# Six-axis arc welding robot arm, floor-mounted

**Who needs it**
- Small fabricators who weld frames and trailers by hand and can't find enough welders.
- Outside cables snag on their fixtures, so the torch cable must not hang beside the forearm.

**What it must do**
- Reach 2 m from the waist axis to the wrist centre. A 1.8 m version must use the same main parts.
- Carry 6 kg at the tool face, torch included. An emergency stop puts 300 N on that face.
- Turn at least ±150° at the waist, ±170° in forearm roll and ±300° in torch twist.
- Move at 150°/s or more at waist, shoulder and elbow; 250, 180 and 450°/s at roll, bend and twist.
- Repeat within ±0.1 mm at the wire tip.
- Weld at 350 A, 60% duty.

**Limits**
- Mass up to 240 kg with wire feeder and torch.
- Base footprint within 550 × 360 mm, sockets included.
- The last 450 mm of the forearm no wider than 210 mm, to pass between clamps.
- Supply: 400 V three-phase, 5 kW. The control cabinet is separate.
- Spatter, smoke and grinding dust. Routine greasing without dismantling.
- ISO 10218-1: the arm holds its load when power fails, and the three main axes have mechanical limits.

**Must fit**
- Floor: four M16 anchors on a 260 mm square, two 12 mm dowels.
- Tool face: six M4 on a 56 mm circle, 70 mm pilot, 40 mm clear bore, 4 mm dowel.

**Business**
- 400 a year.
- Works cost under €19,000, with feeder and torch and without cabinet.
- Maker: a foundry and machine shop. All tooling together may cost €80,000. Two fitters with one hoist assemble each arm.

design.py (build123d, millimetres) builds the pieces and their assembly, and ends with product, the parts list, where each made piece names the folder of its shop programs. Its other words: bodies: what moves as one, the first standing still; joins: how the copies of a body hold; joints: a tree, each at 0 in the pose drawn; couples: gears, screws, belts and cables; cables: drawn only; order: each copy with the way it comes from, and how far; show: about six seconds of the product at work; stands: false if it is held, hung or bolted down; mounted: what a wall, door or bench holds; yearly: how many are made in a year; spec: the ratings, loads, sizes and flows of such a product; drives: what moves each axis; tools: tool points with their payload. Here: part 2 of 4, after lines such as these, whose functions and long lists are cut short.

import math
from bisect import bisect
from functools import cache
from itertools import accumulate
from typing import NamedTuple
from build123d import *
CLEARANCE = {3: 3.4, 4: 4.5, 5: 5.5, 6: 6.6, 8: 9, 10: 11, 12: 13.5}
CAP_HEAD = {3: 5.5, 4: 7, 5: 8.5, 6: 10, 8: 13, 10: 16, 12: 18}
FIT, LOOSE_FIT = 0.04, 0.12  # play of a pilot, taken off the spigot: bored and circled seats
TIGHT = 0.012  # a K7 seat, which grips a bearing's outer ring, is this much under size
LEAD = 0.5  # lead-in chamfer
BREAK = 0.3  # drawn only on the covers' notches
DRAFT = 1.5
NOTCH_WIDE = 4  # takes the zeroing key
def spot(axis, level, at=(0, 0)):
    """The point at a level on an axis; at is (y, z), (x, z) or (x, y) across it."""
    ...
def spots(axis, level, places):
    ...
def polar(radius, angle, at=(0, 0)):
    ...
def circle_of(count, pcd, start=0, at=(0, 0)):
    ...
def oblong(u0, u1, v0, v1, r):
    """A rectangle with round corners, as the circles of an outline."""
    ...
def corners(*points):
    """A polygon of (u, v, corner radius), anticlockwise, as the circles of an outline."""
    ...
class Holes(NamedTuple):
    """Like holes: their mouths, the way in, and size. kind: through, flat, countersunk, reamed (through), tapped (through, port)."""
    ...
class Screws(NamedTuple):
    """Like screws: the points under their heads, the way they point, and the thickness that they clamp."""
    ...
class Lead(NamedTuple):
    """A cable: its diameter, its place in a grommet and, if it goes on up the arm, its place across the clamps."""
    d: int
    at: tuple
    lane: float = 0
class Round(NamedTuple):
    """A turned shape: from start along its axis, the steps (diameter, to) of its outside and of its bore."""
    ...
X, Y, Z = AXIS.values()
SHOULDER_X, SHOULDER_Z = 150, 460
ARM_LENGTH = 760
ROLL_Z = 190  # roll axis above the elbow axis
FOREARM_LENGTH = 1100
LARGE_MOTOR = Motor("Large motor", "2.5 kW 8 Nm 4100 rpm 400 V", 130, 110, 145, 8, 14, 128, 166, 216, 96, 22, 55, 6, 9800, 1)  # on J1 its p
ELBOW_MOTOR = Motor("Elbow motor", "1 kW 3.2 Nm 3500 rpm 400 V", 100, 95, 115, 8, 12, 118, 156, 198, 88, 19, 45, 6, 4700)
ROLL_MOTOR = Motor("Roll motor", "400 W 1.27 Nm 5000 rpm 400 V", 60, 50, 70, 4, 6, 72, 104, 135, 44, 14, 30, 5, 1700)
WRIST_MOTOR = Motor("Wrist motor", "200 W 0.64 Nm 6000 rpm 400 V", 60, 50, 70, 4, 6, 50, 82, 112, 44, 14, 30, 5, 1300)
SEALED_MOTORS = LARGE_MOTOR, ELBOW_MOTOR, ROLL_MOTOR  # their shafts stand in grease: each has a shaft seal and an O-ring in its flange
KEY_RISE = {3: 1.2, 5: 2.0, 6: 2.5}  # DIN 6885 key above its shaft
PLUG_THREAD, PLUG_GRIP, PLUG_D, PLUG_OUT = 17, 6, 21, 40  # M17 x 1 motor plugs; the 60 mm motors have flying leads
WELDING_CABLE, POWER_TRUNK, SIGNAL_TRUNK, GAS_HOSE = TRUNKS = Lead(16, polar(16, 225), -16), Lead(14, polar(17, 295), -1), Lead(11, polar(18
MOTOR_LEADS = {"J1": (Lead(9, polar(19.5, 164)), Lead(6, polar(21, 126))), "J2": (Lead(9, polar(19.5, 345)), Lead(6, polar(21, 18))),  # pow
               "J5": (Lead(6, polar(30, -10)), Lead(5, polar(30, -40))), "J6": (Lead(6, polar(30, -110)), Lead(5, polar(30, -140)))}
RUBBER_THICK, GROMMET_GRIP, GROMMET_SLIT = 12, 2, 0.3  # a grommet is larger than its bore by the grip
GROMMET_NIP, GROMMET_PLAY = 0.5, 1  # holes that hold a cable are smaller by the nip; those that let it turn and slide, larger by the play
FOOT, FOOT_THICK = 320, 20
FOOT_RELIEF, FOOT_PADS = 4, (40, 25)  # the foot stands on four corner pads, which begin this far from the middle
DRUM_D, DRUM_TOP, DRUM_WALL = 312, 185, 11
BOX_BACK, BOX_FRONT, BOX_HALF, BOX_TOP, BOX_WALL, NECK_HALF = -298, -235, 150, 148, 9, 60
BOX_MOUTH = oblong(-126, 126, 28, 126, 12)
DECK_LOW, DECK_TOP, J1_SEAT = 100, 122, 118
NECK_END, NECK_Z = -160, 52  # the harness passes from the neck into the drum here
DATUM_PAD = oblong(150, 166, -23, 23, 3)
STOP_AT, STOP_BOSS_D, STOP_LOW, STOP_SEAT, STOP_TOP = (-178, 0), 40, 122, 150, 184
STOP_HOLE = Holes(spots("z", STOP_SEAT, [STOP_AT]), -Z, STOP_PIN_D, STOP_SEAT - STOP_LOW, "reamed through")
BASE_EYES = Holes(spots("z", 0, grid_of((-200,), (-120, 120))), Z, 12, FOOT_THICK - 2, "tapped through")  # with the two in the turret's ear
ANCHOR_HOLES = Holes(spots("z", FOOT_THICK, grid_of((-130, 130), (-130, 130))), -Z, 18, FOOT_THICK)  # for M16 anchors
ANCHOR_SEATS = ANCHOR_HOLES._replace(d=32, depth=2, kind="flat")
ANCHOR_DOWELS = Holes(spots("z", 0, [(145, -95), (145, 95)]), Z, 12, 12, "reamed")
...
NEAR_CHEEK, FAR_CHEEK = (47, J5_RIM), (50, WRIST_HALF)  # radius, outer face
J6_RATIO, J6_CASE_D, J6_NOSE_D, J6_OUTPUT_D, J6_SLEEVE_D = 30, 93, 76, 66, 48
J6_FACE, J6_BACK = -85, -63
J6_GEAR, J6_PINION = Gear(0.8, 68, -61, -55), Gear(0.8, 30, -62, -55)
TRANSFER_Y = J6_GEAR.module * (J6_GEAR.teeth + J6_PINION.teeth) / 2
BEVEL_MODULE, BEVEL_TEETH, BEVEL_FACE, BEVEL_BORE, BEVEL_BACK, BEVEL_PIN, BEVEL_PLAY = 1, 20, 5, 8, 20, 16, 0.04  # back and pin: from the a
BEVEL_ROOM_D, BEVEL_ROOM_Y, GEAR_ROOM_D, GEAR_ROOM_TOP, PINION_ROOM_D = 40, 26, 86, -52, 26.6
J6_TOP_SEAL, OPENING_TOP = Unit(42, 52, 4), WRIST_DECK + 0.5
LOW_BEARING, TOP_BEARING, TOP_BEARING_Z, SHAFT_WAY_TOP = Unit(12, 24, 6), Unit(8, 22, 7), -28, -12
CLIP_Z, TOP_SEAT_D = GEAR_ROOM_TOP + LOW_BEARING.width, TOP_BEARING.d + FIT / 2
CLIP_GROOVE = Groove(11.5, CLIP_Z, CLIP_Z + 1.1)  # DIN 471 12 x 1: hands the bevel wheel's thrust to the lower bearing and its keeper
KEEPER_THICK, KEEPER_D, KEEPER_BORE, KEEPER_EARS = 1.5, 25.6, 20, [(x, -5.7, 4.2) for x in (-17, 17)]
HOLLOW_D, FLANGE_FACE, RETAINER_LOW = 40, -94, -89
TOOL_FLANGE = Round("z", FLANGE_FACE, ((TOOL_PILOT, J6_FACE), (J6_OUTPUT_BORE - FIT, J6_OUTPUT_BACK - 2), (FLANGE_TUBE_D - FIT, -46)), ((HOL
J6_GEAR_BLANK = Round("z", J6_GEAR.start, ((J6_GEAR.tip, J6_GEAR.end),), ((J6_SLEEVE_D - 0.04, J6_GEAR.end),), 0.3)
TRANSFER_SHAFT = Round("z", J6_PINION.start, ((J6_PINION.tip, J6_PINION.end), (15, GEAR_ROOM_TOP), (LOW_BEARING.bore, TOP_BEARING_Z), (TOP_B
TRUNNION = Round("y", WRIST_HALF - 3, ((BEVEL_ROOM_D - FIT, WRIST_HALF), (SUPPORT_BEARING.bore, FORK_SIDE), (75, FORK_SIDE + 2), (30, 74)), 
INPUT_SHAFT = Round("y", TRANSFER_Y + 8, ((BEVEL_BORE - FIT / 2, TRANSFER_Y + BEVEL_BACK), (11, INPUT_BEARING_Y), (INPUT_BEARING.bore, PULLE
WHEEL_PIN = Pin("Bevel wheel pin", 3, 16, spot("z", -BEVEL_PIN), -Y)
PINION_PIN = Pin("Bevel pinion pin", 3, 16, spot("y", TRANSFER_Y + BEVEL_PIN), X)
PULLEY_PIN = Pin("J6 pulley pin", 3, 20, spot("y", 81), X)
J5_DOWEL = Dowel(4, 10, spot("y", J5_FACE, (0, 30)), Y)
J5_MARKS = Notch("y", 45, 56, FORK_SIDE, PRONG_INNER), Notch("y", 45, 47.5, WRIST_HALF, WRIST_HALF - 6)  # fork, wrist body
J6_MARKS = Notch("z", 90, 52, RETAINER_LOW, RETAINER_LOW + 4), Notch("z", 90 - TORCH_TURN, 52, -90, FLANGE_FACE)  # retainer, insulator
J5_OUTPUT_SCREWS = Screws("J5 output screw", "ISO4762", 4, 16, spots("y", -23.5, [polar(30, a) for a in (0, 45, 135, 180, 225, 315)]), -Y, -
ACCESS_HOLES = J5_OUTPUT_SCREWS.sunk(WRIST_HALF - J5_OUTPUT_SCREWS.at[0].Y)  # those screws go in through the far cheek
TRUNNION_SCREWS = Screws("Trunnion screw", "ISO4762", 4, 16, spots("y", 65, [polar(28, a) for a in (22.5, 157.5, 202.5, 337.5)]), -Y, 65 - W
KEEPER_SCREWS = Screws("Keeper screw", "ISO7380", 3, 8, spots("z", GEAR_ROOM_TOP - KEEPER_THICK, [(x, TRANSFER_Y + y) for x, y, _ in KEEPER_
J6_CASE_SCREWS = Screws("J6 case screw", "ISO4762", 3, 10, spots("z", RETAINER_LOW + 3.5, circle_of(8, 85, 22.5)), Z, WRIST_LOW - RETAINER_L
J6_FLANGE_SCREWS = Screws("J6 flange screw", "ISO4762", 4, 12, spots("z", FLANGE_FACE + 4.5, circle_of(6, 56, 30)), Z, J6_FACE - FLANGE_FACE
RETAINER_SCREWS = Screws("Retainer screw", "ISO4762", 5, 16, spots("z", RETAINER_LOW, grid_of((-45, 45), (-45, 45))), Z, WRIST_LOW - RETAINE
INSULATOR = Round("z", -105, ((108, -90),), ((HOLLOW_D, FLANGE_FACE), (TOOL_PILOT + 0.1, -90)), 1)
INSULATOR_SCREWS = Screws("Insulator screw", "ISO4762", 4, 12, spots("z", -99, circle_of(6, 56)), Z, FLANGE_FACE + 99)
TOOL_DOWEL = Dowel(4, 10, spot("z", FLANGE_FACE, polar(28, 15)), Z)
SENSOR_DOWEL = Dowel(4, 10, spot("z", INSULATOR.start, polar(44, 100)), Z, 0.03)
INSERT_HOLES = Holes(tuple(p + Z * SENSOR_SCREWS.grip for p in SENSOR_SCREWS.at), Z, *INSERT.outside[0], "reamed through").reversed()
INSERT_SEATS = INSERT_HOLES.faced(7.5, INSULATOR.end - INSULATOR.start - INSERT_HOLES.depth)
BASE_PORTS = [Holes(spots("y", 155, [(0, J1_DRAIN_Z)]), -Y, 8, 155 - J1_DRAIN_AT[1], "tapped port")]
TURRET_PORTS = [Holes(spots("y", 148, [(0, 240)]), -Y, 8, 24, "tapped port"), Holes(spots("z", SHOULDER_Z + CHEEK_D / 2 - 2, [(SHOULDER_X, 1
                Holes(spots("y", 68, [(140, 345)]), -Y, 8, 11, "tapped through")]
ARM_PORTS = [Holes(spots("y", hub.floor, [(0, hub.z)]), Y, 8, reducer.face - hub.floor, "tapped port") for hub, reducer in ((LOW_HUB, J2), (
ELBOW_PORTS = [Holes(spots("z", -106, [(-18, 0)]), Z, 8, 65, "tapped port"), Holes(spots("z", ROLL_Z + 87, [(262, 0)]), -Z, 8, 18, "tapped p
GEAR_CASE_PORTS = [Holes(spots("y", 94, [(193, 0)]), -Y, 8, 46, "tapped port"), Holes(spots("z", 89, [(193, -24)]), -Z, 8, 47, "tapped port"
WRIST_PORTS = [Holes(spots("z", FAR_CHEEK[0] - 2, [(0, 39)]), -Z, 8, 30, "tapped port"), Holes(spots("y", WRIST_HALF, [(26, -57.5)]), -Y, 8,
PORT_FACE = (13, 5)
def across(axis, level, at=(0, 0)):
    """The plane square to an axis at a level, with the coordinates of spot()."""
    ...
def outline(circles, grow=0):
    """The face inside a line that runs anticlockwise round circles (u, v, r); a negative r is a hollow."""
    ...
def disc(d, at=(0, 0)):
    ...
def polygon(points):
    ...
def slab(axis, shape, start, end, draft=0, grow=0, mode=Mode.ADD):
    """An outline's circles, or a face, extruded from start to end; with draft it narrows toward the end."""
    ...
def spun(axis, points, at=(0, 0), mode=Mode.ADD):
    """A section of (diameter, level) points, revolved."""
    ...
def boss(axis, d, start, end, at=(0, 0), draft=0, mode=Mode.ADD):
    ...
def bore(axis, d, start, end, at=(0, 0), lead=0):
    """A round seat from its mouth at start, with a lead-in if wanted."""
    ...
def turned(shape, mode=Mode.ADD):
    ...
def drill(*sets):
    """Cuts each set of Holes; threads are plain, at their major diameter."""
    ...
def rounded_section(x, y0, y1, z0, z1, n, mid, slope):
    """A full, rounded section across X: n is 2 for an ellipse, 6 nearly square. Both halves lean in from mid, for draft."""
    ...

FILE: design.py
def eased(rows, count):
    """Rows at even steps, on curves that pass through the given ones and never overshoot them."""
    steps = [math.hypot(b[0] - a[0], max(abs(v - u) for u, v in zip(a[1:5], b[1:5]))) for a, b in zip(rows, rows[1:])]
    rates = [[(v - u) / h for u, v in zip(a, b)] for a, b, h in zip(rows, rows[1:], steps)]
    slopes = [rates[0], *([2 * p * q / (p + q) if p * q > 0 else 0 for p, q in zip(a, b)] for a, b in zip(rates, rates[1:])), rates[-1]]
    out = []
    for i in range(count):
        s, k = i * sum(steps) / (count - 1), 0
        while k < len(steps) - 1 and s > steps[k]:
            s, k = s - steps[k], k + 1
        t, h = s / steps[k], steps[k]
        out.append([(1 + 2 * t) * (1 - t) ** 2 * a + t * (1 - t) ** 2 * h * p + t * t * (3 - 2 * t) * b + t * t * (t - 1) * h * q for a, b, p, q in zip(rows[k], rows[k + 1], slopes[k], slopes[k + 1])])
    return out


UPRIGHT = Plane((0, 0, 0), x_dir=(0, 0, 1), z_dir=(0, 1, 0))


def body(rows, wall=0, mid=0, draft=DRAFT, on=UPRIGHT, count=12):
    """A smooth solid through rows, widest at mid (or halfway, if None); with wall, the room inside it."""
    rows = [(*r[:5], *(r[5] if isinstance(r[5], tuple) else (r[5], r[5]))) for r in rows]
    near = [(rows[max(k - 1, 0)], rows[min(k + 1, len(rows) - 1)]) for k in range(len(rows))]
    rows = [(r[0], *(r[i] + wall * math.hypot(1, (b[i] - a[i]) / (b[0] - a[0])) * (1 if i % 2 else -1) for i in range(1, 5)), *r[5:]) for r, (a, b) in zip(rows, near)]
    return Solid.make_loft([on * rounded_section(*r[:5], r[5:], (r[3] + r[4]) / 2 if mid is None else mid, math.tan(math.radians(draft))) for r in eased(rows, count)])


def blended(first, second, radius):
    """Two solids as one, with a fillet where they meet."""
    both = first.fuse(second)
    return both.solid().fillet(radius, new_edges(first, second, combined=both))


def gear_face(gear):
    """Involute teeth, 20 degrees, the first on the u axis."""
    m, alpha = gear.module, math.radians(20)
    pitch = m * gear.teeth / 2
    base, root, tip = pitch * math.cos(alpha), pitch + m * (gear.shift - 1.25), gear.tip / 2
    thick = m * (math.pi / 2 + 2 * gear.shift * math.tan(alpha)) - gear.backlash

    def half(r):
        angle = math.acos(min(base / r, 1))
        return math.degrees(thick / 2 / pitch + math.tan(alpha) - alpha - math.tan(angle) + angle)

    foot, step, edges = root + 0.3 * m, 360 / gear.teeth, []
    flank = [foot, (foot + tip) / 2, tip]
    for k in range(gear.teeth):
        a = k * step
        edges += [Edge.make_three_point_arc(*(polar(r, a - half(r)) for r in flank)), Edge.make_line(polar(tip, a - half(tip)), polar(tip, a + half(tip))),
                  Edge.make_three_point_arc(*(polar(r, a + half(r)) for r in flank[::-1])),
                  Edge.make_three_point_arc(polar(foot, a + half(foot)), polar(root, a + step / 2), polar(foot, a + step - half(foot)))]
    return Face(Wire(edges))


def cut_teeth(axis, gear):
    slab(axis, Face(Wire.make_circle(gear.tip / 2 + 1), [gear_face(gear).outer_wire()]), gear.start, gear.end, mode=Mode.SUBTRACT)


def keyway_depth(motor):
    return motor.shaft / 2 + KEY_RISE[motor.key] + 0.2


def cut_keyway(axis, motor, start, end):
    slab(axis, polygon([(0, -motor.key / 2), (keyway_depth(motor), -motor.key / 2), (keyway_depth(motor), motor.key / 2), (0, motor.key / 2)]), start, end, mode=Mode.SUBTRACT)


def cut_groove(axis, groove):
    spun(axis, [(groove.d, groove.start), (groove.d + 10, groove.start), (groove.d + 10, groove.end), (groove.d, groove.end)], mode=Mode.SUBTRACT)


def face_groove(d, cord):
    """For an O-ring in a face: outer diameter, and depth."""
    return d + 2.7 * cord, 0.75 * cord


def seal_groove(axis, d, cord, level, deeper, at=(0, 0)):
    """The face groove for an O-ring; deeper: +1 or -1 along the axis."""
    outer, depth = face_groove(d, cord)
    spun(axis, [(d, level), (outer, level), (outer, level + deeper * depth), (d, level + deeper * depth)], at, Mode.SUBTRACT)


def cut_notch(notch):
    slab(notch.axis, [(*at, NOTCH_WIDE / 2) for at in notch.path], notch.start, notch.end, mode=Mode.SUBTRACT)


def block(x0, x1, y0, y1, z0, z1, mode=Mode.ADD):
    with Locations(((x0 + x1) / 2, (y0 + y1) / 2, (z0 + z1) / 2)):
        Box(x1 - x0, y1 - y0, z1 - z0, mode=mode)


# ================================================================ castings: the outside, the cored room, and the piece as machined


@cache
def base_outside():
    half = FOOT / 2
    with BuildPart() as base:
        slab("z", oblong(-half, half, -half, half, 4), 0, FOOT_THICK, DRAFT)
        slab("z", oblong(BOX_BACK + 4, -half + 10, -BOX_HALF + 1, BOX_HALF - 1, 4), 0, FOOT_THICK - 2, DRAFT)
        slab("z", oblong(BOX_BACK - 3, BOX_FRONT + 1, -BOX_HALF - 1, BOX_HALF + 1, 7), 0, BOX_TOP, 1.1)
        slab("z", oblong(BOX_FRONT - 20, -120, -NECK_HALF - 1, NECK_HALF + 1, 7), 0, BOX_TOP - 1, 1.1)
        slab("z", DATUM_PAD, 0, FOOT_THICK - 0.5, DRAFT)
        boss("z", STOP_BOSS_D, BOX_TOP - 5, STOP_SEAT, STOP_AT, 3)
        boss("z", DRUM_D + 2, 0, DRUM_TOP, draft=1.1)
        inner = DRUM_D - 5 - 2 * DRUM_WALL + 4
        spun("z", [(0, DRUM_TOP), (inner, DRUM_TOP), (inner - 4, DECK_TOP - 1), (inner - 14, DECK_TOP - 6), (J1_CARRIER_D + 30, DECK_TOP - 6), (J1_CARRIER_D + 20, DECK_TOP), (0, DECK_TOP)], mode=Mode.SUBTRACT)
    return base.part


@cache
def base_room():
    """Under the deck, and from there through the neck to the rear box"""
    inner = DRUM_D - 2 * DRUM_WALL
    with BuildPart() as room:
        spun("z", [(0, -10), (inner, -10), (inner - 3, DECK_LOW - 4), (inner - 15, DECK_LOW + 2), (J1_CARRIER_D + 4, DECK_LOW + 2), (J1_CARRIER_D - 4, DECK_LOW), (0, DECK_LOW)])
        slab("x", oblong(-NECK_HALF + BOX_WALL, NECK_HALF - BOX_WALL, 14, DECK_LOW - 8, 10), BOX_FRONT - 20, NECK_END)
        boss("x", WELL_D, NECK_END - 1, -100, (0, NECK_Z))
        slab("x", oblong(-NECK_HALF + BOX_WALL + 1, NECK_HALF - BOX_WALL - 1, 15, BOX_TOP - BOX_WALL - 2, 10), BOX_FRONT - 20, NECK_END)
        slab("x", oblong(-BOX_HALF + BOX_WALL, BOX_HALF - BOX_WALL, 13, BOX_TOP - BOX_WALL, 10), BOX_BACK + 16, BOX_FRONT - BOX_WALL)
        slab("x", BOX_MOUTH, BOX_BACK - 10, BOX_BACK + 20)
        boss("x", 20, BOX_FRONT - BOX_WALL, EARTH_SEAT, EARTH_AT, 3, Mode.SUBTRACT)
        boss("z", STOP_BOSS_D, BOX_TOP, STOP_LOW, STOP_AT, 3, Mode.SUBTRACT)
    return room.part


def make_base():
    with BuildPart() as base:
        add(base_outside())
        add(base_room(), mode=Mode.SUBTRACT)
        block(BOX_BACK - 10, BOX_BACK, -FOOT, FOOT, -1, DRUM_TOP, Mode.SUBTRACT)
        for u, v in ((FOOT_PADS[0], FOOT), (FOOT, FOOT_PADS[1])):
            block(-u, u, -v, v, 0, FOOT_RELIEF, Mode.SUBTRACT)
        bore("z", J1_CARRIER_D, DECK_TOP, J1_SEAT, lead=LEAD)
        bore("z", WELL_D, DECK_LOW, J1_SEAT, lead=LEAD)
        drill(ANCHOR_HOLES, ANCHOR_SEATS, ANCHOR_DOWELS, J1_CARRIER_SCREWS.clear, J1_PIPE_SCREWS.tapped, J1_DOWEL.hole(1), PANEL_SCREWS.tapped, EARTH_SCREW.tapped)
        drill(STOP_HOLE, BASE_EYES, J1_DRAIN, *BASE_PORTS)
        cut_notch(J1_MARKS[0])
    return base.part


@cache
def turret_outside():
    with BuildPart() as turret:
        spun("z", TURRET_RIM)
        add(body(TURRET_CONE))
        add(body(TURRET_TOWER))
        add(body(TURRET_LEG, count=30))
        spun("y", [(0, J2.seat), (J2.d + 2, J2.seat), (J2.d + 4, CHEEK_NEAR - 0.5), (CHEEK_D - 2, CHEEK_NEAR + 1), (CHEEK_D, 0), (CHEEK_D - 2, J2.motor - 4), (CHEEK_D - 10, J2.motor), (0, J2.motor)], J2_AT)
        fillet(turret.edges(Select.NEW), 6)
        for side in (-1, 1):
            slab("y", DOG, 0, side * DOG_HALF, DRAFT)
            slab("y", EAR, side * 60, side * EAR_TIP, 1.1, grow=1)
        for at in GUARD_BOSSES:
            boss("y", 34, -50, GUARD_Y, at, DRAFT)
        boss("y", 30, 110, 150, (0, 240), DRAFT)
        fillet(turret.edges(Select.NEW), 4)
        for lug, tip in (*((lug, J2_LUG_TIP) for lug in J2_LUGS), (J2_ZERO_LUG, CHEEK_NEAR)):
            for y in (tip, J2_LUG_BACK):
                slab("y", lug, 0, y, DRAFT)
    return turret.part


@cache
def turret_room():
    """The J1 gear chamber: under the motor's roof, round the boss of the well, and up into the cone's shoulder with an even wall"""
    with BuildPart() as room:
        add(body(TURRET_CONE[:6], TURRET_WALL))
        with Locations(Rot(0, 0, J1_MOTOR_ANGLE)):
            block(J1_SEAT_EDGE - TURRET_WALL, 250, -200, 200, TURRET_ROOF, 400, Mode.SUBTRACT)
        add(body([*TURRET_TOWER[:3], (TURRET_ROOF + 1, *TURRET_TOWER[3][1:])], TURRET_WALL))
        add(body([*TURRET_LEG[:3], (366, 51, 218, -25, 69, 7)], TURRET_WALL))
        block(-200, 200, -200, 200, 190, 210, Mode.SUBTRACT)
        boss("z", J1_PILOT - 8, J1_FACE - 10, 214)
        boss("z", TURRET_BOSS_D, J1_BEARING_Z, 400, mode=Mode.SUBTRACT)
    return room.part


def make_turret():
    with BuildPart() as turret:
        add(turret_outside())
        add(turret_room(), mode=Mode.SUBTRACT)
        block(150, 200, -30, 30, 150, DOG_FOOT, Mode.SUBTRACT)
        bore("z", J1_PILOT, J1_FACE, 214, lead=LEAD)
        bore("z", J1_BEARING.d, J1_BEARING_Z, J1_BEARING_SEAT_END, lead=LEAD)
        bore("z", J1_BEARING.d - 7, J1_BEARING_Z, J1_SEAL_Z - 1)
        bore("z", J1_SEAL.d, J1_SEAL_Z - 1, J1_SEAL_Z + J1_SEAL.width)
        bore("z", WELL_D, J1_SEAL_Z, 380)
        with Locations(Rot(0, 0, J1_MOTOR_ANGLE)):
            block(J1_SEAT_EDGE, 250, -150, 150, J1_MOTOR_Z, 380, Mode.SUBTRACT)
        block(0, 300, J2.motor, 80, J2_SEAT_EDGE, 600, Mode.SUBTRACT)
        bore("z", LARGE_MOTOR.pilot, J1_MOTOR_Z, TURRET_ROOF - 2, J1_MOTOR_AT, LEAD)
        bore("y", J2.pilot, J2.seat, J2.back + 2, J2_AT, LEAD)
        bore("y", LARGE_MOTOR.pilot, J2.motor, J2.back, J2_AT, LEAD)
        drill(J1_CASE_SCREWS.tapped, J1_MOTOR_SCREWS.tapped, EAR_BUFFER.faced(BUFFER_D + 2, 4), EAR_BUFFER, GUARD_SCREWS.tapped, EAR_EYES, J2_ZERO_HOLE)
        cut_notch(J1_MARKS[1])
        drill(*(screws.tapped.moved(SHOULDER_X, 0, SHOULDER_Z) for screws in (J2_CASE_SCREWS, J2_MOTOR_SCREWS)))
        drill(*(port.faced(*PORT_FACE) for port in TURRET_PORTS), *TURRET_PORTS)
    return turret.part


@cache
def arm_outside():
    with BuildPart() as arm:
        add(body(ARM_ROWS, mid=ARM_PARTING, count=30))
        for hub in (LOW_HUB, TOP_HUB):
            spun("y", [(0, hub.outer), (hub.cap + 6, hub.outer), (hub.d - 7, hub.outer + 3), (hub.d - 1.5, hub.outer + 8), (hub.d, ARM_PARTING), (hub.d - 2, hub.inner), (0, hub.inner)], (0, hub.z))
        for z in ARM_PADS:
            slab("y", oblong(ARM_MIDDLE - 35, ARM_MIDDLE + 36, z - 14, z + 14, 8), -104, -125, 3)
            slab("y", oblong(ARM_MIDDLE - 30, ARM_MIDDLE + 28, z - 8, z + 8, 7), -120, -129, 3)
        slab("y", oblong(ARM_MIDDLE - SADDLE_HALF, ARM_MIDDLE + SADDLE_HALF, SADDLE_Z - 52, SADDLE_Z + 52, 3), ARM_PARTING, SADDLE_PAD_Y)
        for z in CLAMP_Z:
            slab("y", oblong(ARM_MIDDLE - CLAMP_HALF - 1, ARM_MIDDLE + CLAMP_HALF + 1, z - 12, z + 12, 5), ARM_PARTING, CLAMP_Y, DRAFT)
        slab("y", ARM_LUG, -80, ARM_LUG_TIP, DRAFT)
        boss("y", BUFFER_D + 10, -80, J2_STOP_SEAT, polar(J2_STOP_RADIUS, J2_STOP_ANGLE), DRAFT)
        fillet(arm.edges(Select.NEW), 3)
    return arm.part


@cache
def arm_room():
    with BuildPart() as room:
        add(body(ARM_ROWS, ARM_WALL, mid=ARM_PARTING, count=30))
        block(-150, 150, -150, 0, *ARM_ROOM, Mode.INTERSECT)
        for neck in CORE_NECKS:
            slab("z", *neck)
        for opening, floor in ((LOW_POCKET, LOW_POCKET_FLOOR), (CORE_WINDOW, ARM_PARTING), (TOP_POCKET, TOP_POCKET_FLOOR)):
            slab("y", opening, floor, -150, DRAFT)
    return room.part


def make_lower_arm():
    with BuildPart() as arm:
        add(arm_outside())
        add(arm_room(), mode=Mode.SUBTRACT)
        for hub, reducer in ((LOW_HUB, J2), (TOP_HUB, J3)):
            bore("y", hub.cap + 2, hub.outer, hub.outer - 15, (0, hub.z))
            bore("y", hub.pocket, hub.outer, hub.floor, (0, hub.z))
            bore("y", reducer.output_d, hub.inner, reducer.face, (0, hub.z), LEAD)
        drill(J2_HUB_SCREWS.clear, J2_CAP_SCREWS.tapped, J2_DOWEL.hole(1), CLAMP_SCREWS.tapped, J2_BUFFER, *ARM_ZERO_HOLES, *ARM_PORTS, *(screws.tapped for screws in SADDLE_SCREWS))
        drill(*(holes.moved(z=ARM_LENGTH) for holes in (J3_HUB_SCREWS.clear, J3_CAP_SCREWS.tapped, J3_DOWEL.hole(1))))
    return arm.part


def lobe_face():
    """The joint face of elbow housing and gear case, about the roll axis."""
    x, *sizes, n = GEAR_CASE[-1]
    return Face(rounded_section(x, *sizes, (n, n), 0, 0))


@cache
def elbow_outside():
    on_roll = (0, ROLL_Z)
    with BuildPart() as elbow:
        spun("x", [(0, BARREL_BACK), (BARREL_D, BARREL_BACK), (BARREL_D, BARREL_FRONT - 4), (BARREL_D - 8, BARREL_FRONT), (0, BARREL_FRONT)], on_roll)
        add(blended(elbow.part, body(ELBOW_BEAM), 3), mode=Mode.REPLACE)
        for side in (-1, 1):
            slab("y", oblong(-20, 90, -100, ELBOW_BEAM[0][0] + 0.2, 2), 0, side * 40, -DRAFT, mode=Mode.SUBTRACT)
        spun("y", [(0, J3.seat), (ELBOW_BOSS_D - 6, J3.seat), (ELBOW_BOSS_D - 2, J3.seat + 3), (ELBOW_BOSS_D, 0), (ELBOW_BOSS_D - 2, J3.motor - 14), (ELBOW_BOSS_D - 16, J3.motor), (0, J3.motor)])
        for y in ELBOW_WEB_Y:
            slab("y", ELBOW_WEB, 0, y, 2)
        slab("y", ELBOW_POCKET, ELBOW_WEB_Y[0], -4, 3, mode=Mode.SUBTRACT)
        with BuildPart():
            extrude(lobe_face().moved(Location((0, *on_roll))), LOBE_FRONT + 2 - BARREL_BACK, X)
            slab("z", polygon([(BARREL_BACK, -120), (LOBE_FRONT - 1.2, -120), (LOBE_FRONT + 1.2, 0), (LOBE_FRONT - 1.2, 120), (BARREL_BACK, 120)]), 0, 2 * ROLL_Z, mode=Mode.INTERSECT)
        for side in (-1, 1):
            slab("y", oblong(232, 274, ROLL_Z + 70, ROLL_Z + 89, 4), 0, side * 20, 2)
            slab("y", SHELF_WEB, 0, side * 8, 2)
            for at in SHELF_BOSSES:
                boss("y", 28, 0, side * SHELF_HALF, at, DRAFT)
        for p in ELBOW_BUFFERS.at:
            slab("y", [(p.X, p.Z, 16), (p.X * 0.6, p.Z * 0.6, 18)], 0, J3.seat, DRAFT)
        for y in (-35, 13):
            slab("y", DRAIN_BOSS, 0, y, DRAFT)
    return elbow.part


@cache
def elbow_room():
    """Inside the beam, open to the far side"""
    with BuildPart() as room:
        add(body(ELBOW_BEAM, BEAM_WALL))
        block(0, 300, -50, 50, -56, 88, Mode.INTERSECT)
        boss("y", ELBOW_BOSS_D - 14, -50, 50, mode=Mode.SUBTRACT)
        slab("y", BEAM_WINDOW, 0, 70, DRAFT)
    return room.part


def make_elbow_housing():
    on_roll = (0, ROLL_Z)
    with BuildPart() as elbow:
        add(elbow_outside())
        add(elbow_room(), mode=Mode.SUBTRACT)
        bore("y", *GREASE_ROOM)
        bore("y", J3.pilot, J3.seat, J3.back + 2, lead=LEAD)
        bore("y", ELBOW_MOTOR.pilot, J3.motor, J3.back, lead=LEAD)
        bore("x", J4_FRONT_SEAL.d, BARREL_FRONT, J4_SEAT, on_roll, LEAD)
        bore("x", J4_PILOT, J4_SEAT, BARREL_BACK, on_roll, LEAD)
        drill(J3_CASE_SCREWS.tapped, J3_MOTOR_SCREWS.tapped, ELBOW_BUFFERS, ELBOW_EARTH_SCREW.tapped, *(screws.tapped for screws in SHELF_SCREWS))
        drill(*(holes.moved(z=ROLL_Z) for holes in (J4_CASE_SCREWS.tapped, GEAR_CASE_SCREWS.sunk(5), GEAR_CASE_SCREWS.clear)))
        drill(*(port.faced(*PORT_FACE) for port in ELBOW_PORTS), *ELBOW_PORTS, J3_ZERO_HOLE)
        cut_notch(J4_MARKS[0])
    return elbow.part


@cache
def gear_case_outside():
    with BuildPart() as case:
        add(blended(body(GEAR_CASE, draft=0, on=Plane.XY), body(GEAR_CASE_BEAK, mid=None, draft=0, on=Plane.XY, count=24), 3))
    return case.part


@cache
def gear_case_rooms():
    """The motor's room, open to the back, and the gear chamber"""
    with BuildPart() as motor_room:
        add(body(GEAR_CASE[1:], GEAR_CASE_WALL, draft=0, on=Plane.XY))
        add(body(GEAR_CASE_BEAK[2:], GEAR_CASE_WALL, mid=None, draft=0, on=Plane.XY))
        block(J4_MOTOR_X, BARREL_BACK + 1, -150, 150, -150, 150, Mode.SUBTRACT)
        slab("x", MOTOR_WELL, J4_MOTOR_X, 30)
    with BuildPart() as chamber:
        slab("x", J4_CHAMBER, J4_WALL, BARREL_BACK, -2)
    return motor_room.part, chamber.part


def make_gear_case():
    with BuildPart() as case:
        add(gear_case_outside())
        add(gear_case_rooms(), mode=Mode.SUBTRACT)
        bore("x", J4_PILOT, BARREL_BACK, J4_BACK - 1, lead=LEAD)
        bore("x", J4_PIPE_SEAL.d, J4_WALL, J4_WALL - J4_PIPE_SEAL.width, lead=LEAD)
        bore("x", J4_PIPE_SEAL.bore + 3, J4_WALL, J4_MOTOR_X)
        bore("x", ROLL_MOTOR.pilot, J4_MOTOR_X, J4_WALL, J4_MOTOR_AT, LEAD)
        drill(GEAR_CASE_SCREWS.tapped, J4_MOTOR_SCREWS.tapped, *(port.faced(*PORT_FACE) for port in GEAR_CASE_PORTS), *GEAR_CASE_PORTS)
    return case.part

@cache
def fork_outside():
    with BuildPart() as fork:
        spun("x", [(0, FORK_FLANGE.start), *FORK_FLANGE.line(), (TUBE_D, FORK_FLANGE.end), (TUBE_D, ROOT_BACK - 2), (ROOT_D, ROOT_BACK), (ROOT_D, ROOT_FRONT), (0, ROOT_FRONT)])
        for d, x, radius in ((TUBE_D, FORK_FLANGE.end, FLANGE_FILLET), (TUBE_D, ROOT_BACK - 2, 11), (ROOT_D, ROOT_BACK, 9)):
            fillet([e for e in fork.edges().filter_by(GeomType.CIRCLE) if abs(2 * e.radius - d) + abs(e.arc_center.X - x) < 0.01], radius)
        for side in (-1, 1):
            slab("y", ARCH, 0, side * 80, -1.2, mode=Mode.SUBTRACT)
        for side in (-1, 1):
            slab("y", FORK_OUTLINE, side * FORK_SIDE, 0, -1.1)
            slab("y", FORK_POCKET, side * FORK_SIDE, side * FORK_POCKET_FLOOR, 3, mode=Mode.SUBTRACT)
    return fork.part


@cache
def fork_room():
    """The bore of the neck, the tunnel under the motors, their window, and the gap between the prongs."""
    with BuildPart() as room:
        spun("x", [(0, FORK_BACK - 62), (TUBE_BORE, FORK_BACK - 60), (TUBE_BORE, -180), (0, -180)])
        block(MOTORS_X - 80, -170, -50, 50, TUNNEL_TOP, 50, Mode.SUBTRACT)
        slab("y", ROOT_ROOM, -ROOT_ROOM_HALF, ROOT_ROOM_HALF)
        boss("x", *ROOT_RECESS)
        slab("z", FORK_GAP, -85, 120)
        boss("y", J5_BOSS_D, -PRONG_INNER - 1, J5_BOSS, mode=Mode.SUBTRACT)
        slab("y", MOTOR_WINDOW, -FORK_SIDE - 25, FORK_SIDE + 25)
        slab("y", BAY_RECESS, -BAY_HALF, BAY_HALF)
        for x, y in ((J5_MOTOR_X, LEAD_HOLE_Y), (J6_MOTOR_X, -LEAD_HOLE_Y)):
            slab("z", [(x + u, y + v, r) for u, v, r in LEAD_HOLE], -40, 30)
    return room.part


@cache
def cover_screws(side):
    rim = outline(FORK_OUTLINE, -COVER_SCREW_IN).outer_wire()
    places = [tuple(round(v, 1) for v in rim.distance_to_with_closest_points(Vertex(*at, 0))[1])[:2] for at in COVER_NEAR]
    return Screws(("Far", "Near")[side < 0] + " cover screw", "ISO4762", 4, 18, spots("y", side * COVER_SEAT, places), -Y * side, COVER_SEAT - FORK_SIDE)


def cover_threads(side):
    """Blind in the root, through in the thin ends of the prongs."""
    screws = cover_screws(side)
    thick, thin = (screws._replace(at=tuple(p for p in screws.at if (p.X > -100) == ahead)) for ahead in (False, True))
    return thick.tapped, thin.tapped_through(FORK_SIDE - PRONG_INNER)


def cover_notches(side):
    """For each screw's head, a notch from the screw out through the edge."""
    rim = outline(FORK_OUTLINE, 8).outer_wire()
    return [[(p.X, p.Z), tuple(rim.distance_to_with_closest_points(Vertex(p.X, p.Z, 0))[1])[:2]] for p in cover_screws(side).at]


def notch_mouth(inner, outer):
    """The centres of a notch's flare, anticlockwise: it opens at 45 degrees, which breaks its two corners."""
    way = (Vector(outer) - Vector(inner)).normalized()
    throat = Vector(inner) + way * (COVER_SCREW_IN + COVER_NOTCH * (math.sqrt(2) - 1) / 2 - BREAK)
    left, right = (throat + (way + way.cross(Z) * hand) * COVER_NOTCH / 2 for hand in (-1, 1))
    return [(p.X, p.Y) for p in (left, throat, right)]


def make_fork():
    with BuildPart() as fork:
        add(fork_outside())
        add(fork_room(), mode=Mode.SUBTRACT)
        for side in (-1, 1):
            slab("y", oblong(-420, -200, -60, 60, 5), side * FORK_SIDE, side * 80, mode=Mode.SUBTRACT)
        bore("y", J5_FLANGE_D + 1, -FORK_SIDE, J5_SEAT)
        bore("y", J5_PILOT, J5_SEAT, J5_BOSS, lead=LEAD)
        bore("y", SUPPORT_BEARING.d - TIGHT, FORK_SIDE, PRONG_INNER, lead=LEAD)
        drill(J5_CASE_SCREWS.tapped, *(screws.tapped for screws in PLATE_SCREWS), *cover_threads(-1), *cover_threads(1))
        drill(*(holes.moved(-FOREARM_LENGTH) for holes in (FORK_SCREWS.clear, FORK_DOWEL.hole_through(-1, FLANGE_THICK))))
        cut_notch(J5_MARKS[0])
    return fork.part


@cache
def cover_outside(side):
    joint, roof = side * (FORK_SIDE + GASKET_GAP), side * (COVER_FACE - COVER_WALL)
    with BuildPart() as cover:
        edge = ((joint, 0), (side * COVER_PARTING, 0.5), (side * (COVER_FACE - 1), -0.4), (side * COVER_FACE, -2.4))
        add(Solid.make_loft([(across("y", y) * outline(FORK_OUTLINE, grow)).outer_wire() for y, grow in edge], ruled=True))
        slab("y", FORK_OUTLINE, joint, roof, DRAFT, -COVER_WALL, Mode.SUBTRACT)
        with BuildPart(mode=Mode.PRIVATE) as bosses:
            for p in cover_screws(side).at:
                boss("y", COVER_BOSS, joint, roof + side, (p.X, p.Z), -DRAFT)
            slab("y", FORK_OUTLINE, joint, roof + side, grow=-2, mode=Mode.INTERSECT)
        add(bosses.part)
    return cover.part


def make_cover(side):
    with BuildPart() as cover:
        add(cover_outside(side))
        for notch in cover_notches(side):
            for centres in (notch, notch_mouth(*notch)):
                slab("y", [(*at, COVER_NOTCH / 2) for at in centres], side * COVER_SEAT, side * COVER_FACE, mode=Mode.SUBTRACT)
        drill(cover_screws(side).clear)
    return cover.part


@cache
def wrist_outside():
    top, lean = 60, 2
    with BuildPart() as wrist:
        slab("z", oblong(-WRIST_HALF, WRIST_HALF, -WRIST_HALF, WRIST_HALF, 10), WRIST_LOW, WRIST_EARS, DRAFT)
        slab("z", [(u, v, 6) for u, v in ((-30, -48.5), (30, -48.5), (48.5, -30), (48.5, 30), (30, 48.5), (-30, 48.5), (-48.5, 30), (-48.5, -30))], WRIST_EARS - 1, WRIST_DECK, DRAFT)
        for (r, outer), inner, low in ((NEAR_CHEEK, -WRIST_GAP, WRIST_DECK - 2), (FAR_CHEEK, WRIST_GAP + 4, WRIST_LOW)):
            side = math.copysign(1, outer)
            with BuildPart(mode=Mode.PRIVATE) as cheek:
                slab("y", [(-r - 2, low, 0), (r + 2, low, 0), (0, 0, r)], inner, outer + side * lean)
                slab("x", polygon([(inner, low), (outer - lean * (side < 0), low), (outer, top), (inner + side * lean * (top - low) / 100, top)]), -top, top, mode=Mode.INTERSECT)
            add(cheek.part)
        with BuildPart():
            slab("y", [(-19, WRIST_DECK - 3, 6), (19, WRIST_DECK - 3, 6), (0, 0, 23)], WRIST_GAP - 1, WRIST_GAP + 8)
            slab("x", polygon([(WRIST_GAP - 0.3, WRIST_DECK - 10), (WRIST_GAP + 8, WRIST_DECK - 10), (WRIST_GAP + 8, 25), (WRIST_GAP + 1.3, 25)]), -top, top, mode=Mode.INTERSECT)
    return wrist.part


def make_wrist_body():
    transfer = (0, TRANSFER_Y)
    with BuildPart() as wrist:
        add(wrist_outside())
        bore("z", J6_CASE_D, WRIST_LOW, J6_BACK + 0.5, lead=LEAD)
        bore("z", GEAR_ROOM_D, WRIST_LOW, GEAR_ROOM_TOP)
        bore("z", J6_TOP_SEAL.d, GEAR_ROOM_TOP, GEAR_ROOM_TOP + J6_TOP_SEAL.width)
        bore("z", J6_TOP_SEAL.bore + 1, WRIST_LOW, OPENING_TOP)
        bore("z", PINION_ROOM_D, WRIST_LOW, GEAR_ROOM_TOP, transfer)
        bore("z", LOW_BEARING.d, GEAR_ROOM_TOP, CLIP_Z, transfer, LEAD)
        bore("z", TOP_SEAT_D, CLIP_Z, SHAFT_WAY_TOP, transfer, 0.3)
        bore("y", BEVEL_ROOM_D, WRIST_HALF, BEVEL_ROOM_Y, lead=LEAD)
        bore("y", J5_BOSS_D + 4, -WRIST_HALF, J5_BOSS + 2)
        bore("y", J5_OUTPUT_D + 10, J5_RIM - 4, J5_RIM)
        bore("y", J5_OUTPUT_D, J5_RIM, J5_FACE, lead=LEAD)
        drill(RETAINER_SCREWS.tapped, KEEPER_SCREWS.tapped, TRUNNION_SCREWS.tapped, J5_OUTPUT_SCREWS.clear, ACCESS_HOLES, J5_DOWEL.hole(1))
        cut_notch(J5_MARKS[1])
        drill(WRIST_PORTS[0].faced(*PORT_FACE), *WRIST_PORTS)
    return wrist.part


# ================================================================ turned pieces


def set_screw(name, axis, level, d, length, tip, angle=0):
    """A radial set screw in a hub; its tip lies at a radius."""
    return Screws(name, "ISO4026", d, length, (spot(axis, level, polar(tip + length, angle)),), -spot(axis, 0, polar(1, angle)), 0)


def radial_hole(screw, outer, inner):
    """The tapped hole for a set screw, from one radius in to another."""
    foot = screw.at[0] - screw.way * screw.at[0].dot(screw.way)
    return Holes((foot - screw.way * outer,), screw.way, screw.d, outer - inner, "tapped through")


def key_top(motor):
    return motor.shaft / 2 + KEY_RISE[motor.key]


J1_PINION_SCREW = set_screw("J1 pinion screw", "z", 270, 6, 6, key_top(LARGE_MOTOR))
J4_PINION_SCREW = set_screw("J4 pinion screw", "x", 179.5, 4, 5, key_top(ROLL_MOTOR))
PULLEY_SCREW, J5_PULLEY_SCREW = (set_screw("Pulley screw", "y", 81, 3, 4, end.shaft / 2, 180) for end in (WRIST_MOTOR, J5_SHAFT))
J1_PINION_HOLE = radial_hole(J1_PINION_SCREW, 21, 12)
J4_PINION_HOLE = radial_hole(J4_PINION_SCREW, 15, 8)


def make_j1_gear():
    with BuildPart() as gear:
        turned(J1_GEAR_BLANK)
        cut_teeth("z", J1_GEAR)
        drill(J1_GEAR_SCREWS.clear)
    return gear.part


def make_pinion(blank, teeth, motor, hole):
    with BuildPart() as pinion:
        turned(blank)
        cut_teeth(blank.axis, teeth)
        cut_keyway(blank.axis, motor, blank.start, blank.end)
        drill(hole)
    return pinion.part


def make_j1_pinion():
    return make_pinion(J1_PINION_BLANK, J1_PINION, LARGE_MOTOR, J1_PINION_HOLE)


def make_j4_pinion():
    return make_pinion(J4_PINION_BLANK, J4_PINION, ROLL_MOTOR, J4_PINION_HOLE)


def make_j1_pipe():
    with BuildPart() as pipe:
        turned(J1_PIPE)
        cut_groove("z", J1_PIPE_GROOVE)
        drill(J1_PIPE_SCREWS.clear)
    return pipe.part


def make_j4_gear():
    with BuildPart() as gear:
        turned(J4_GEAR_BLANK)
        cut_teeth("x", J4_GEAR)
        drill(J4_GEAR_SCREWS.sunk(4), J4_GEAR_SCREWS.clear)
    return gear.part


def make_roll_hub():
    with BuildPart() as hub:
        turned(ROLL_HUB)
        drill(J4_HUB_SCREWS.clear, SPACER_SCREWS.tapped_through(FLANGE_THICK), SPACER_DOWEL.hole(1))
        cut_notch(J4_MARKS[1])
    return hub.part


def make_j4_pipe():
    with BuildPart() as pipe:
        turned(J4_PIPE)
    return pipe.part


def make_torch_tube():
    (d, end), (bore_d, _) = *TORCH_TUBE.outside, *TORCH_TUBE.inside
    with BuildPart() as tube:
        boss("x", d, TORCH_TUBE.start, end)
        bore("x", bore_d, TORCH_TUBE.start, end)
    return tube.part


def make_spacer():
    with BuildPart() as spacer:
        turned(SPACER)
        roots = [e for e in spacer.edges().filter_by(GeomType.CIRCLE) if abs(e.radius - TUBE_D / 2) < 0.01]
        fillet(roots, FLANGE_FILLET)
        drill(SPACER_SCREWS.clear, FORK_SCREWS.tapped_through(TAPPED_FLANGE), SPACER_DOWEL.hole_through(-1, FLANGE_THICK), FORK_DOWEL.hole(1))
    return spacer.part


def pulley_d(teeth):
    return round(teeth * BELT_PITCH / math.pi - 2 * PITCH_RISE, 2)


MOTOR_PULLEY = Round("y", 73.5, ((36, BELT_Y - 0.5), (pulley_d(MOTOR_TEETH), PULLEY_END)), ((WRIST_MOTOR.shaft, PULLEY_END),), 0.3)
J5_PULLEY = Round("y", 74.5, ((pulley_d(J5_TEETH), BELT_Y + BELT_WIDE + 0.5), (59, PULLEY_END)), ((J5_SHAFT.shaft, PULLEY_END),), 0.3)
J6_PULLEY = Round("y", 74.5, ((pulley_d(J6_TEETH), BELT_Y + BELT_WIDE + 0.5), (36, PULLEY_END)), ((INPUT_BEARING.bore, PULLEY_END),), 0.3)
MOTOR_PULLEY_HOLE = radial_hole(PULLEY_SCREW, pulley_d(MOTOR_TEETH) / 2, 6.5)
J5_PULLEY_HOLE = radial_hole(J5_PULLEY_SCREW, 12, 4)
J5_PULLEY_HOLES = [J5_PULLEY_HOLE.faced(4, 16), J5_PULLEY_HOLE]
J6_PULLEY_HOLES = [holes for half in (PULLEY_PIN.hole(PULLEY_PIN.length), PULLEY_PIN.hole(PULLEY_PIN.length).reversed())  # from each side: a way for the punch, then the pin's hole
                   for holes in (half.faced(4, 6), half._replace(depth=PULLEY_PIN.length / 2))]


def grooves(teeth):
    """Each groove of a pulley: its angle, and the radius of the centre of its round floor."""
    return [(180 + k * 360 / teeth, pulley_d(teeth) / 2 - GROOVE_DEEP + GROOVE_D / 2) for k in range(teeth)]


def make_pulley(blank, teeth, holes, keyed=None):
    steps = [blank.start, *(to for _, to in blank.outside)]
    k = [d for d, _ in blank.outside].index(pulley_d(teeth))
    with BuildPart() as pulley:
        turned(blank)
        with BuildSketch(across("y", steps[k + 1])):
            with PolarLocations(grooves(teeth)[0][1] + 1, teeth, 180):
                SlotCenterToCenter(2, GROOVE_D)
        extrude(amount=steps[k + 1] - steps[k], mode=Mode.SUBTRACT)
        if keyed:
            cut_keyway("y", keyed, blank.start, blank.end)
        drill(*holes)
    return pulley.part


def make_motor_pulley():
    return make_pulley(MOTOR_PULLEY, MOTOR_TEETH, [MOTOR_PULLEY_HOLE], WRIST_MOTOR)


def make_j5_pulley():
    return make_pulley(J5_PULLEY, J5_TEETH, J5_PULLEY_HOLES, J5_SHAFT)


def make_j6_pulley():
    return make_pulley(J6_PULLEY, J6_TEETH, J6_PULLEY_HOLES)


def make_trunnion():
    with BuildPart() as trunnion:
        turned(TRUNNION)
        drill(TRUNNION_SCREWS.sunk(5), TRUNNION_SCREWS.clear)
    return trunnion.part


INPUT_SHAFT_HOLES = PINION_PIN.hole(BEVEL_BORE), PULLEY_PIN.hole(INPUT_BEARING.bore)


def make_input_shaft():
    with BuildPart() as shaft:
        turned(INPUT_SHAFT)
        drill(*INPUT_SHAFT_HOLES)
    return shaft.part


def make_transfer_shaft():
    with BuildPart() as shaft:
        turned(TRANSFER_SHAFT)
        cut_teeth("z", J6_PINION)
        cut_groove("z", CLIP_GROOVE)
        drill(WHEEL_PIN.hole(TOP_BEARING.bore))
    return shaft.part


def make_j6_gear():
    with BuildPart() as gear:
        turned(J6_GEAR_BLANK)
        cut_teeth("z", J6_GEAR)
    return gear.part


def make_tool_flange():
    with BuildPart() as flange:
        turned(TOOL_FLANGE)
        drill(J6_FLANGE_SCREWS.sunk(4.5), J6_FLANGE_SCREWS.clear, INSULATOR_SCREWS.tapped_through(J6_FACE - FLANGE_FACE), TOOL_DOWEL.hole(1))
    return flange.part


RETAINER_PLATE = oblong(-WRIST_HALF, WRIST_HALF, -WRIST_HALF, WRIST_HALF, 10)


def make_retainer():
    """It carries the J6 reducer, and shuts the wrist body."""
    with BuildPart() as retainer:
        slab("z", RETAINER_PLATE, RETAINER_LOW, WRIST_LOW)
        bore("z", J6_NOSE_D, WRIST_LOW, RETAINER_LOW, lead=LEAD)
        drill(RETAINER_SCREWS.clear, J6_CASE_SCREWS.sunk(3.5), J6_CASE_SCREWS.clear)
        cut_notch(J6_MARKS[0])
    return retainer.part


def make_insulator():
    with BuildPart() as insulator:
        turned(INSULATOR)
        drill(INSULATOR_SCREWS.sunk(6), INSULATOR_SCREWS.clear, INSERT_SEATS, INSERT_HOLES, TOOL_DOWEL.hole(-1), SENSOR_DOWEL.hole(1))
        cut_notch(J6_MARKS[1])
    return insulator.part


# ================================================================ sheet


def make_panel():
    with BuildPart() as panel:
        slab("x", PANEL, PANEL_FACE, BOX_BACK)
        for at, thread in SOCKETS.values():
            bore("x", thread + SOCKET_PLAY, PANEL_FACE, BOX_BACK, at)
        drill(PANEL_SCREWS.clear, STANDOFF_HOLES, EARTH_STUD_HOLE)
    return panel.part


STANDOFF_HOLES = Holes(spots("x", PANEL_FACE, BOARD_POSTS), X, STANDOFF_D, PANEL_THICK, "reamed through")


def make_battery_board():
    with BuildPart() as board:
        with BuildSketch():
            RectangleRounded(*BOARD_SIZE, 3)
            with Locations(*BOARD_HOLES):
                Circle(1.6, mode=Mode.SUBTRACT)
        extrude(amount=BOARD_THICK)
    return board.part


def make_keeper():
    """A ring with two ears, that bears on the outer ring of the transfer shaft's lower bearing."""
    with BuildPart() as keeper:
        with BuildSketch():
            Circle(KEEPER_D / 2)
            add(outline(KEEPER_EARS))
            Circle(KEEPER_BORE / 2, mode=Mode.SUBTRACT)
            with Locations(*(ear[:2] for ear in KEEPER_EARS)):
                Circle(KEEPER_SCREWS.clear.d / 2, mode=Mode.SUBTRACT)
        extrude(amount=KEEPER_THICK)
    return keeper.part


def make_cap(hub, screws, recessed=False):
    face = hub.outer - CAP_THICK
    with BuildPart() as cap:
        boss("y", hub.cap, face, hub.outer)
        bore("y", CAP_HOLE_D, face, hub.outer)
        if recessed:
            bore("y", CAP_RECESS_D, face, face + CAP_RECESS_DEEP, CAP_RECESS_AT)
        drill(screws.clear)
    return cap.part


def make_shoulder_cap():
    return make_cap(LOW_HUB, J2_CAP_SCREWS)


def make_elbow_cap():
    return make_cap(TOP_HUB, J3_CAP_SCREWS, recessed=True)


def channel(middle, half, foot, top, thick):
    """A U of sheet, bent to a radius of its thickness: legs from foot to the web's outer face at top."""
    web, out = top - math.copysign(thick, top - foot), half + thick
    points = [(middle + u, v, r) for u, v, r in ((-out, foot, 0), (-half, foot, 0), (-half, web, thick), (half, web, thick), (half, foot, 0), (out, foot, 0), (out, top, 2 * thick), (-out, top, 2 * thick))]
    return corners(*(points if top > foot else points[::-1]))


def guard_fold():
    """The guard's own frame: x away from its folded edge, y up along the fold, z toward the turret."""
    foot, top = spots("y", GUARD_Y - GUARD_THICK, GUARD_BEND)
    return Plane(foot, x_dir=(top - foot).cross(Y), z_dir=Y), (top - foot).length


def make_turret_guard():
    t, (low, middle, high) = GUARD_THICK, GUARD_LIP
    frame, long = guard_fold()
    with BuildPart() as guard:
        slab("y", GUARD, GUARD_Y - t, GUARD_Y)
        split(bisect_by=Plane(frame.from_local_coords((2 * t, 0)), z_dir=frame.x_dir))
        with BuildPart(mode=Mode.PRIVATE) as lip:
            slab("y", corners((0, 0, 2 * t), (2 * t + 1, 0, 0), (2 * t + 1, t, 0), (t, t, t), (t, high, 0), (0, high, 0)), 0, long)
            slab("x", polygon([(0, 0), (long, 0), (long, high), (long / 4, middle), (0, low)]), 0, 3 * t, mode=Mode.INTERSECT)
        add(frame.location * lip.part)
        drill(GUARD_SCREWS.clear)
    return guard.part


def make_arm_guard():
    side = [(y, SADDLE_Z + z) for y, z in SADDLE_CHEEK] + [(y, SADDLE_Z - z) for y, z in SADDLE_CHEEK[::-1]]
    with BuildPart() as guard:
        slab("z", channel(ARM_MIDDLE, SADDLE_HALF, SADDLE_FOOT, SADDLE_TOP, SADDLE_THICK), SADDLE_Z - 60, SADDLE_Z + 60)
        slab("x", polygon(side), -150, 0, mode=Mode.INTERSECT)
        drill(*(screws.clear for screws in SADDLE_SCREWS))
    return guard.part


def make_clamp():
    t, (wide, high) = CLAMP_THICK, CLAMP_ROOM
    right = [(wide / 2, high, t), (wide / 2, 0, 2 * t), (CLAMP_HALF, 0, 0), (CLAMP_HALF, t, 0), (wide / 2 + t, t, t), (wide / 2 + t, high + t, 2 * t)]
    with BuildPart() as clamp:
        slab("z", corners(*right, *((-u, v, r) for u, v, r in right[::-1])), -CLAMP_WIDE / 2, CLAMP_WIDE / 2)
        drill(Holes(spots("y", 0, [(-CLAMP_HOLE, 0), (CLAMP_HOLE, 0)]), Y, CLEARANCE[CLAMP_SCREWS.d], t))
    return clamp.part


def slot(at, travel, screw):
    """A slot along u that lets a screw move by travel each way."""
    return [(at[0] + way * travel, at[1], CLEARANCE[screw] / 2) for way in (-1, 1)]


FEEDER_SLOTS = [slot((p.X, p.Y), 8, FEEDER_SCREWS.d) for p in FEEDER_SCREWS.at]


def make_shelf():
    with BuildPart() as shelf:
        slab("x", channel(0, SHELF_HALF, 20, SHELF_TOP, SHELF_THICK), -200, 50)
        with BuildPart(mode=Mode.INTERSECT):
            for side, cheek in SHELF_CHEEKS.items():
                slab("y", polygon(cheek), 0, side * 50)
        for way in FEEDER_SLOTS:
            slab("z", way, SHELF_TOP - SHELF_THICK, SHELF_TOP, mode=Mode.SUBTRACT)
        drill(*(screws.clear for screws in SHELF_SCREWS), PLUG_BOX_SCREWS.tapped_through(SHELF_THICK))
    return shelf.part


PLATE_MOTOR_AT, PLATE_BOSS, PLATE_FACE = (J6_MOTOR_X, WRIST_MOTOR_Z), (J6_MOTOR_X - 30, J6_MOTOR_X + 30), FORK_SIDE + PLATE_THICK
PLATE_WAYS = [[(x + way * PLATE_SLIDE, z) for way in (-1, 1)] for x, z in PLATE_SLOTS]
PLATE_THREADS = WRIST_MOTOR_SCREWS[1].tapped_through(PLATE_FACE - WRIST_MOTOR_Y)


def make_motor_plate():
    """As it lies on the far side; the near one is the same, turned over."""
    with BuildPart() as plate:
        slab("y", MOTOR_PLATE, WRIST_MOTOR_Y, PLATE_FACE)
        for x0, x1 in ((MOTORS_X - 100, PLATE_BOSS[0]), (PLATE_BOSS[1], MOTORS_X + 100)):
            block(x0, x1, WRIST_MOTOR_Y, FORK_SIDE, 0, 2 * WRIST_MOTOR_Z, Mode.SUBTRACT)
        bore("y", WRIST_MOTOR.pilot, WRIST_MOTOR_Y, PLATE_FACE, PLATE_MOTOR_AT, LEAD)
        for way in PLATE_WAYS:
            slab("y", [(*at, PLATE_SLOT_WIDE / 2) for at in way], FORK_SIDE, PLATE_FACE, mode=Mode.SUBTRACT)
        drill(PLATE_THREADS)
    return plate.part


def make_gasket():
    with BuildPart() as gasket:
        with BuildSketch(across("y", GASKET_THICK / 2)):
            add(outline(FORK_OUTLINE, -COVER_WALL - 0.5))
            with Locations(*((p.X, p.Z) for p in cover_screws(1).at)):
                Circle(COVER_BOSS / 2, mode=Mode.SUBTRACT)
        inside = gasket.pending_faces.pop()
        slab("y", FORK_OUTLINE, -GASKET_THICK / 2, GASKET_THICK / 2)
        extrude(inside, GASKET_THICK, -Y, mode=Mode.SUBTRACT)
        drill(cover_screws(1).clear.moved(y=GASKET_THICK - COVER_SEAT))
    return gasket.part

def make_grommet(shape, leads, play, way_d=0):
    """A rubber plug with a hole for each lead, and a slit to lay it in by."""
    with BuildPart() as grommet:
        with BuildSketch():
            add(shape)
            for lead in leads:
                with Locations(Location((*lead.at, 0), Z, math.degrees(math.atan2(lead.at[1], lead.at[0])))):
                    Circle((lead.d + play) / 2, mode=Mode.SUBTRACT)
                    Rectangle(TUBE_BORE, GROMMET_SLIT, align=(Align.MIN, Align.CENTER), mode=Mode.SUBTRACT)
            if way_d:
                Circle(way_d / 2, mode=Mode.SUBTRACT)
        extrude(amount=RUBBER_THICK)
    return grommet.part


def make_j1_grommet():
    """It keeps the cables off the pipe's wall and lets each turn and slide, so that J1's twist spreads over their whole free length."""
    return make_grommet(disc(WELL_D + GROMMET_GRIP), [*TRUNKS, *MOTOR_LEADS["J1"], *MOTOR_LEADS["J2"]], GROMMET_PLAY)


def make_fork_grommet():
    """It holds the torch cable's tube; the wrist motors' leads turn and slide in it."""
    return make_grommet(disc(TUBE_BORE + GROMMET_GRIP), [*MOTOR_LEADS["J5"], *MOTOR_LEADS["J6"]], GROMMET_PLAY, TORCH_TUBE.outside[0][0] - GROMMET_NIP)


def make_lead_grommet():
    """It grips a wrist motor's two leads, and shuts the floor of the motors' window."""
    leads = [Lead(lead.d, (-mouth.Y, 0)) for lead, mouth in zip(MOTOR_LEADS["J6"], motor_sockets(WRIST_MOTOR)[0])]
    return make_grommet(outline(LEAD_HOLE, GROMMET_GRIP / 2), leads, -GROMMET_NIP)


def make_cushion():
    """It is bonded into a harness clamp, and bears on each cable at its own height."""
    wide, high = CLAMP_ROOM[0] / 2, CLAMP_ROOM[1] + CUSHION_SQUEEZE
    with BuildPart() as cushion:
        with BuildSketch():
            add(outline(corners((-wide, 0, 0), (wide, 0, 0), (wide, high, CLAMP_THICK), (-wide, high, CLAMP_THICK))))
            for lead in TRUNKS:
                with Locations((lead.lane, 0)):
                    Rectangle(lead.d + 0.6, 2 * lead.d, mode=Mode.SUBTRACT)
        extrude(amount=RUBBER_THICK)
    return cushion.part


# ================================================================ bought units


def pilot_high(motor):
    return 6 if motor.frame > 100 else 2.5


def motor_section(motor, half):
    """A square with its corners cut back for the screws."""
    notch = motor.pcd / 2 / math.sqrt(2) - CAP_HEAD[motor.screw] / 2 - 1.5
    quarter = [(half, notch, half / 12), (notch, notch, half / 12), (notch, half, half / 12)]
    return corners(*((*tuple(Vector(u, v).rotate(Axis.Z, 90 * k))[:2], r) for k in range(4) for u, v, r in quarter))


def make_stator(motor):
    half, journal = motor.frame / 2, motor.shaft + 3.1
    with BuildPart() as stator:
        slab("z", oblong(-half, half, -half, half, half / 6), -motor.flange, 0)
        slab("z", motor_section(motor, half), -motor.body, -motor.flange)
        turned(Round("z", -1, ((motor.pilot - FIT, pilot_high(motor)),)))
        bore("z", journal, pilot_high(motor), -motor.body)
        bore("z", half + 1, -motor.flange - 3.5, -motor.body + 7.5)
        if motor in SEALED_MOTORS:
            seal_groove("z", motor.pilot, 1.5, 0, -1)
        drill(Holes(spots("z", 0, circle_of(4, motor.pcd, 45)), -Z, CLEARANCE[motor.screw], motor.flange))
    return stator.part


def make_rotor(motor):
    """Shaft with its key, magnets, brake disc and code disc."""
    journal, brake, code = motor.shaft + 3, -(motor.body + motor.brake) / 2, -motor.brake - 10
    steps = ((0.6 * motor.cap, code + 1), (journal, brake - 2), (0.55 * motor.frame, brake + 2), (journal, -motor.body + 8), (motor.frame / 2, -motor.flange - 4), (journal, pilot_high(motor)), (motor.shaft, motor.reach))
    with BuildPart() as rotor:
        turned(Round("z", code - 1, steps, lead=0.4))
        block(0, key_top(motor), -motor.key / 2, motor.key / 2, pilot_high(motor) + 4, motor.reach - 2)
    return rotor.part


def make_brake(motor):
    middle = -(motor.body + motor.brake) / 2
    with BuildPart() as brake:
        slab("z", motor_section(motor, 0.45 * motor.frame), -motor.brake, -motor.body)
        bore("z", motor.shaft + 3.1, -motor.body, -motor.brake)
        bore("z", 0.55 * motor.frame + 2, middle - 2.2, middle + 2.2)
    return brake.part


def motor_sockets(motor):
    """The mouths of the power and the encoder socket, and the way out of them."""
    if motor.frame >= 100:
        return [Vector(motor.frame / 2 + 6, 35 * motor.plug_side, z) for z in (-motor.brake - 9, 10 - motor.length)], Y * motor.plug_side
    return [Vector(motor.frame / 2 - 1, y, -(motor.brake + motor.length) / 2) for y in (-7, 7)], X


def make_encoder(motor):
    """The rear cap with the encoder, and the plug block."""
    half, edge = motor.frame / 2, motor.cap / 10
    mouths, way = motor_sockets(motor)
    with BuildPart() as cap:
        boss("z", motor.cap, -motor.length, -motor.brake)
        fillet(cap.edges().sort_by(Axis.Z)[0], edge)
        if motor.frame >= 100:
            slab("z", oblong(motor.cap / 2 - 14, half + 17, -27, 27, 5), -motor.length + 1, -motor.brake)
            slab("z", oblong(half, half + 17, -27, 27, 5), -motor.brake, -motor.body + 8)
        else:
            slab("z", oblong(motor.cap / 2 - 8, half - 4, -14, 14, 2), -motor.length + 5, -motor.brake - 5)
        for mouth in mouths:
            with Locations(Plane(mouth, z_dir=-way)):
                Cylinder(PLUG_THREAD / 2 if motor.frame >= 100 else 5, 10, align=(Align.CENTER, Align.CENTER, Align.MIN))
        bore("z", 0.6 * motor.cap + 3, -motor.brake, -motor.brake - 15)
    return cap.part


def make_motor_plug():
    """Its coupling nut screws onto a socket whose mouth is at z = 0."""
    return make_round(Round("z", -PLUG_GRIP, ((PLUG_D, 10), (PLUG_D - 3, PLUG_OUT - 8), (PLUG_D - 6, PLUG_OUT)), ((PLUG_THREAD, 0),)))


def make_round(shape, *holes, groove=None):
    with BuildPart() as part:
        turned(shape)
        if groove:
            seal_groove(shape.axis, *groove)
        drill(*holes)
    return part.part
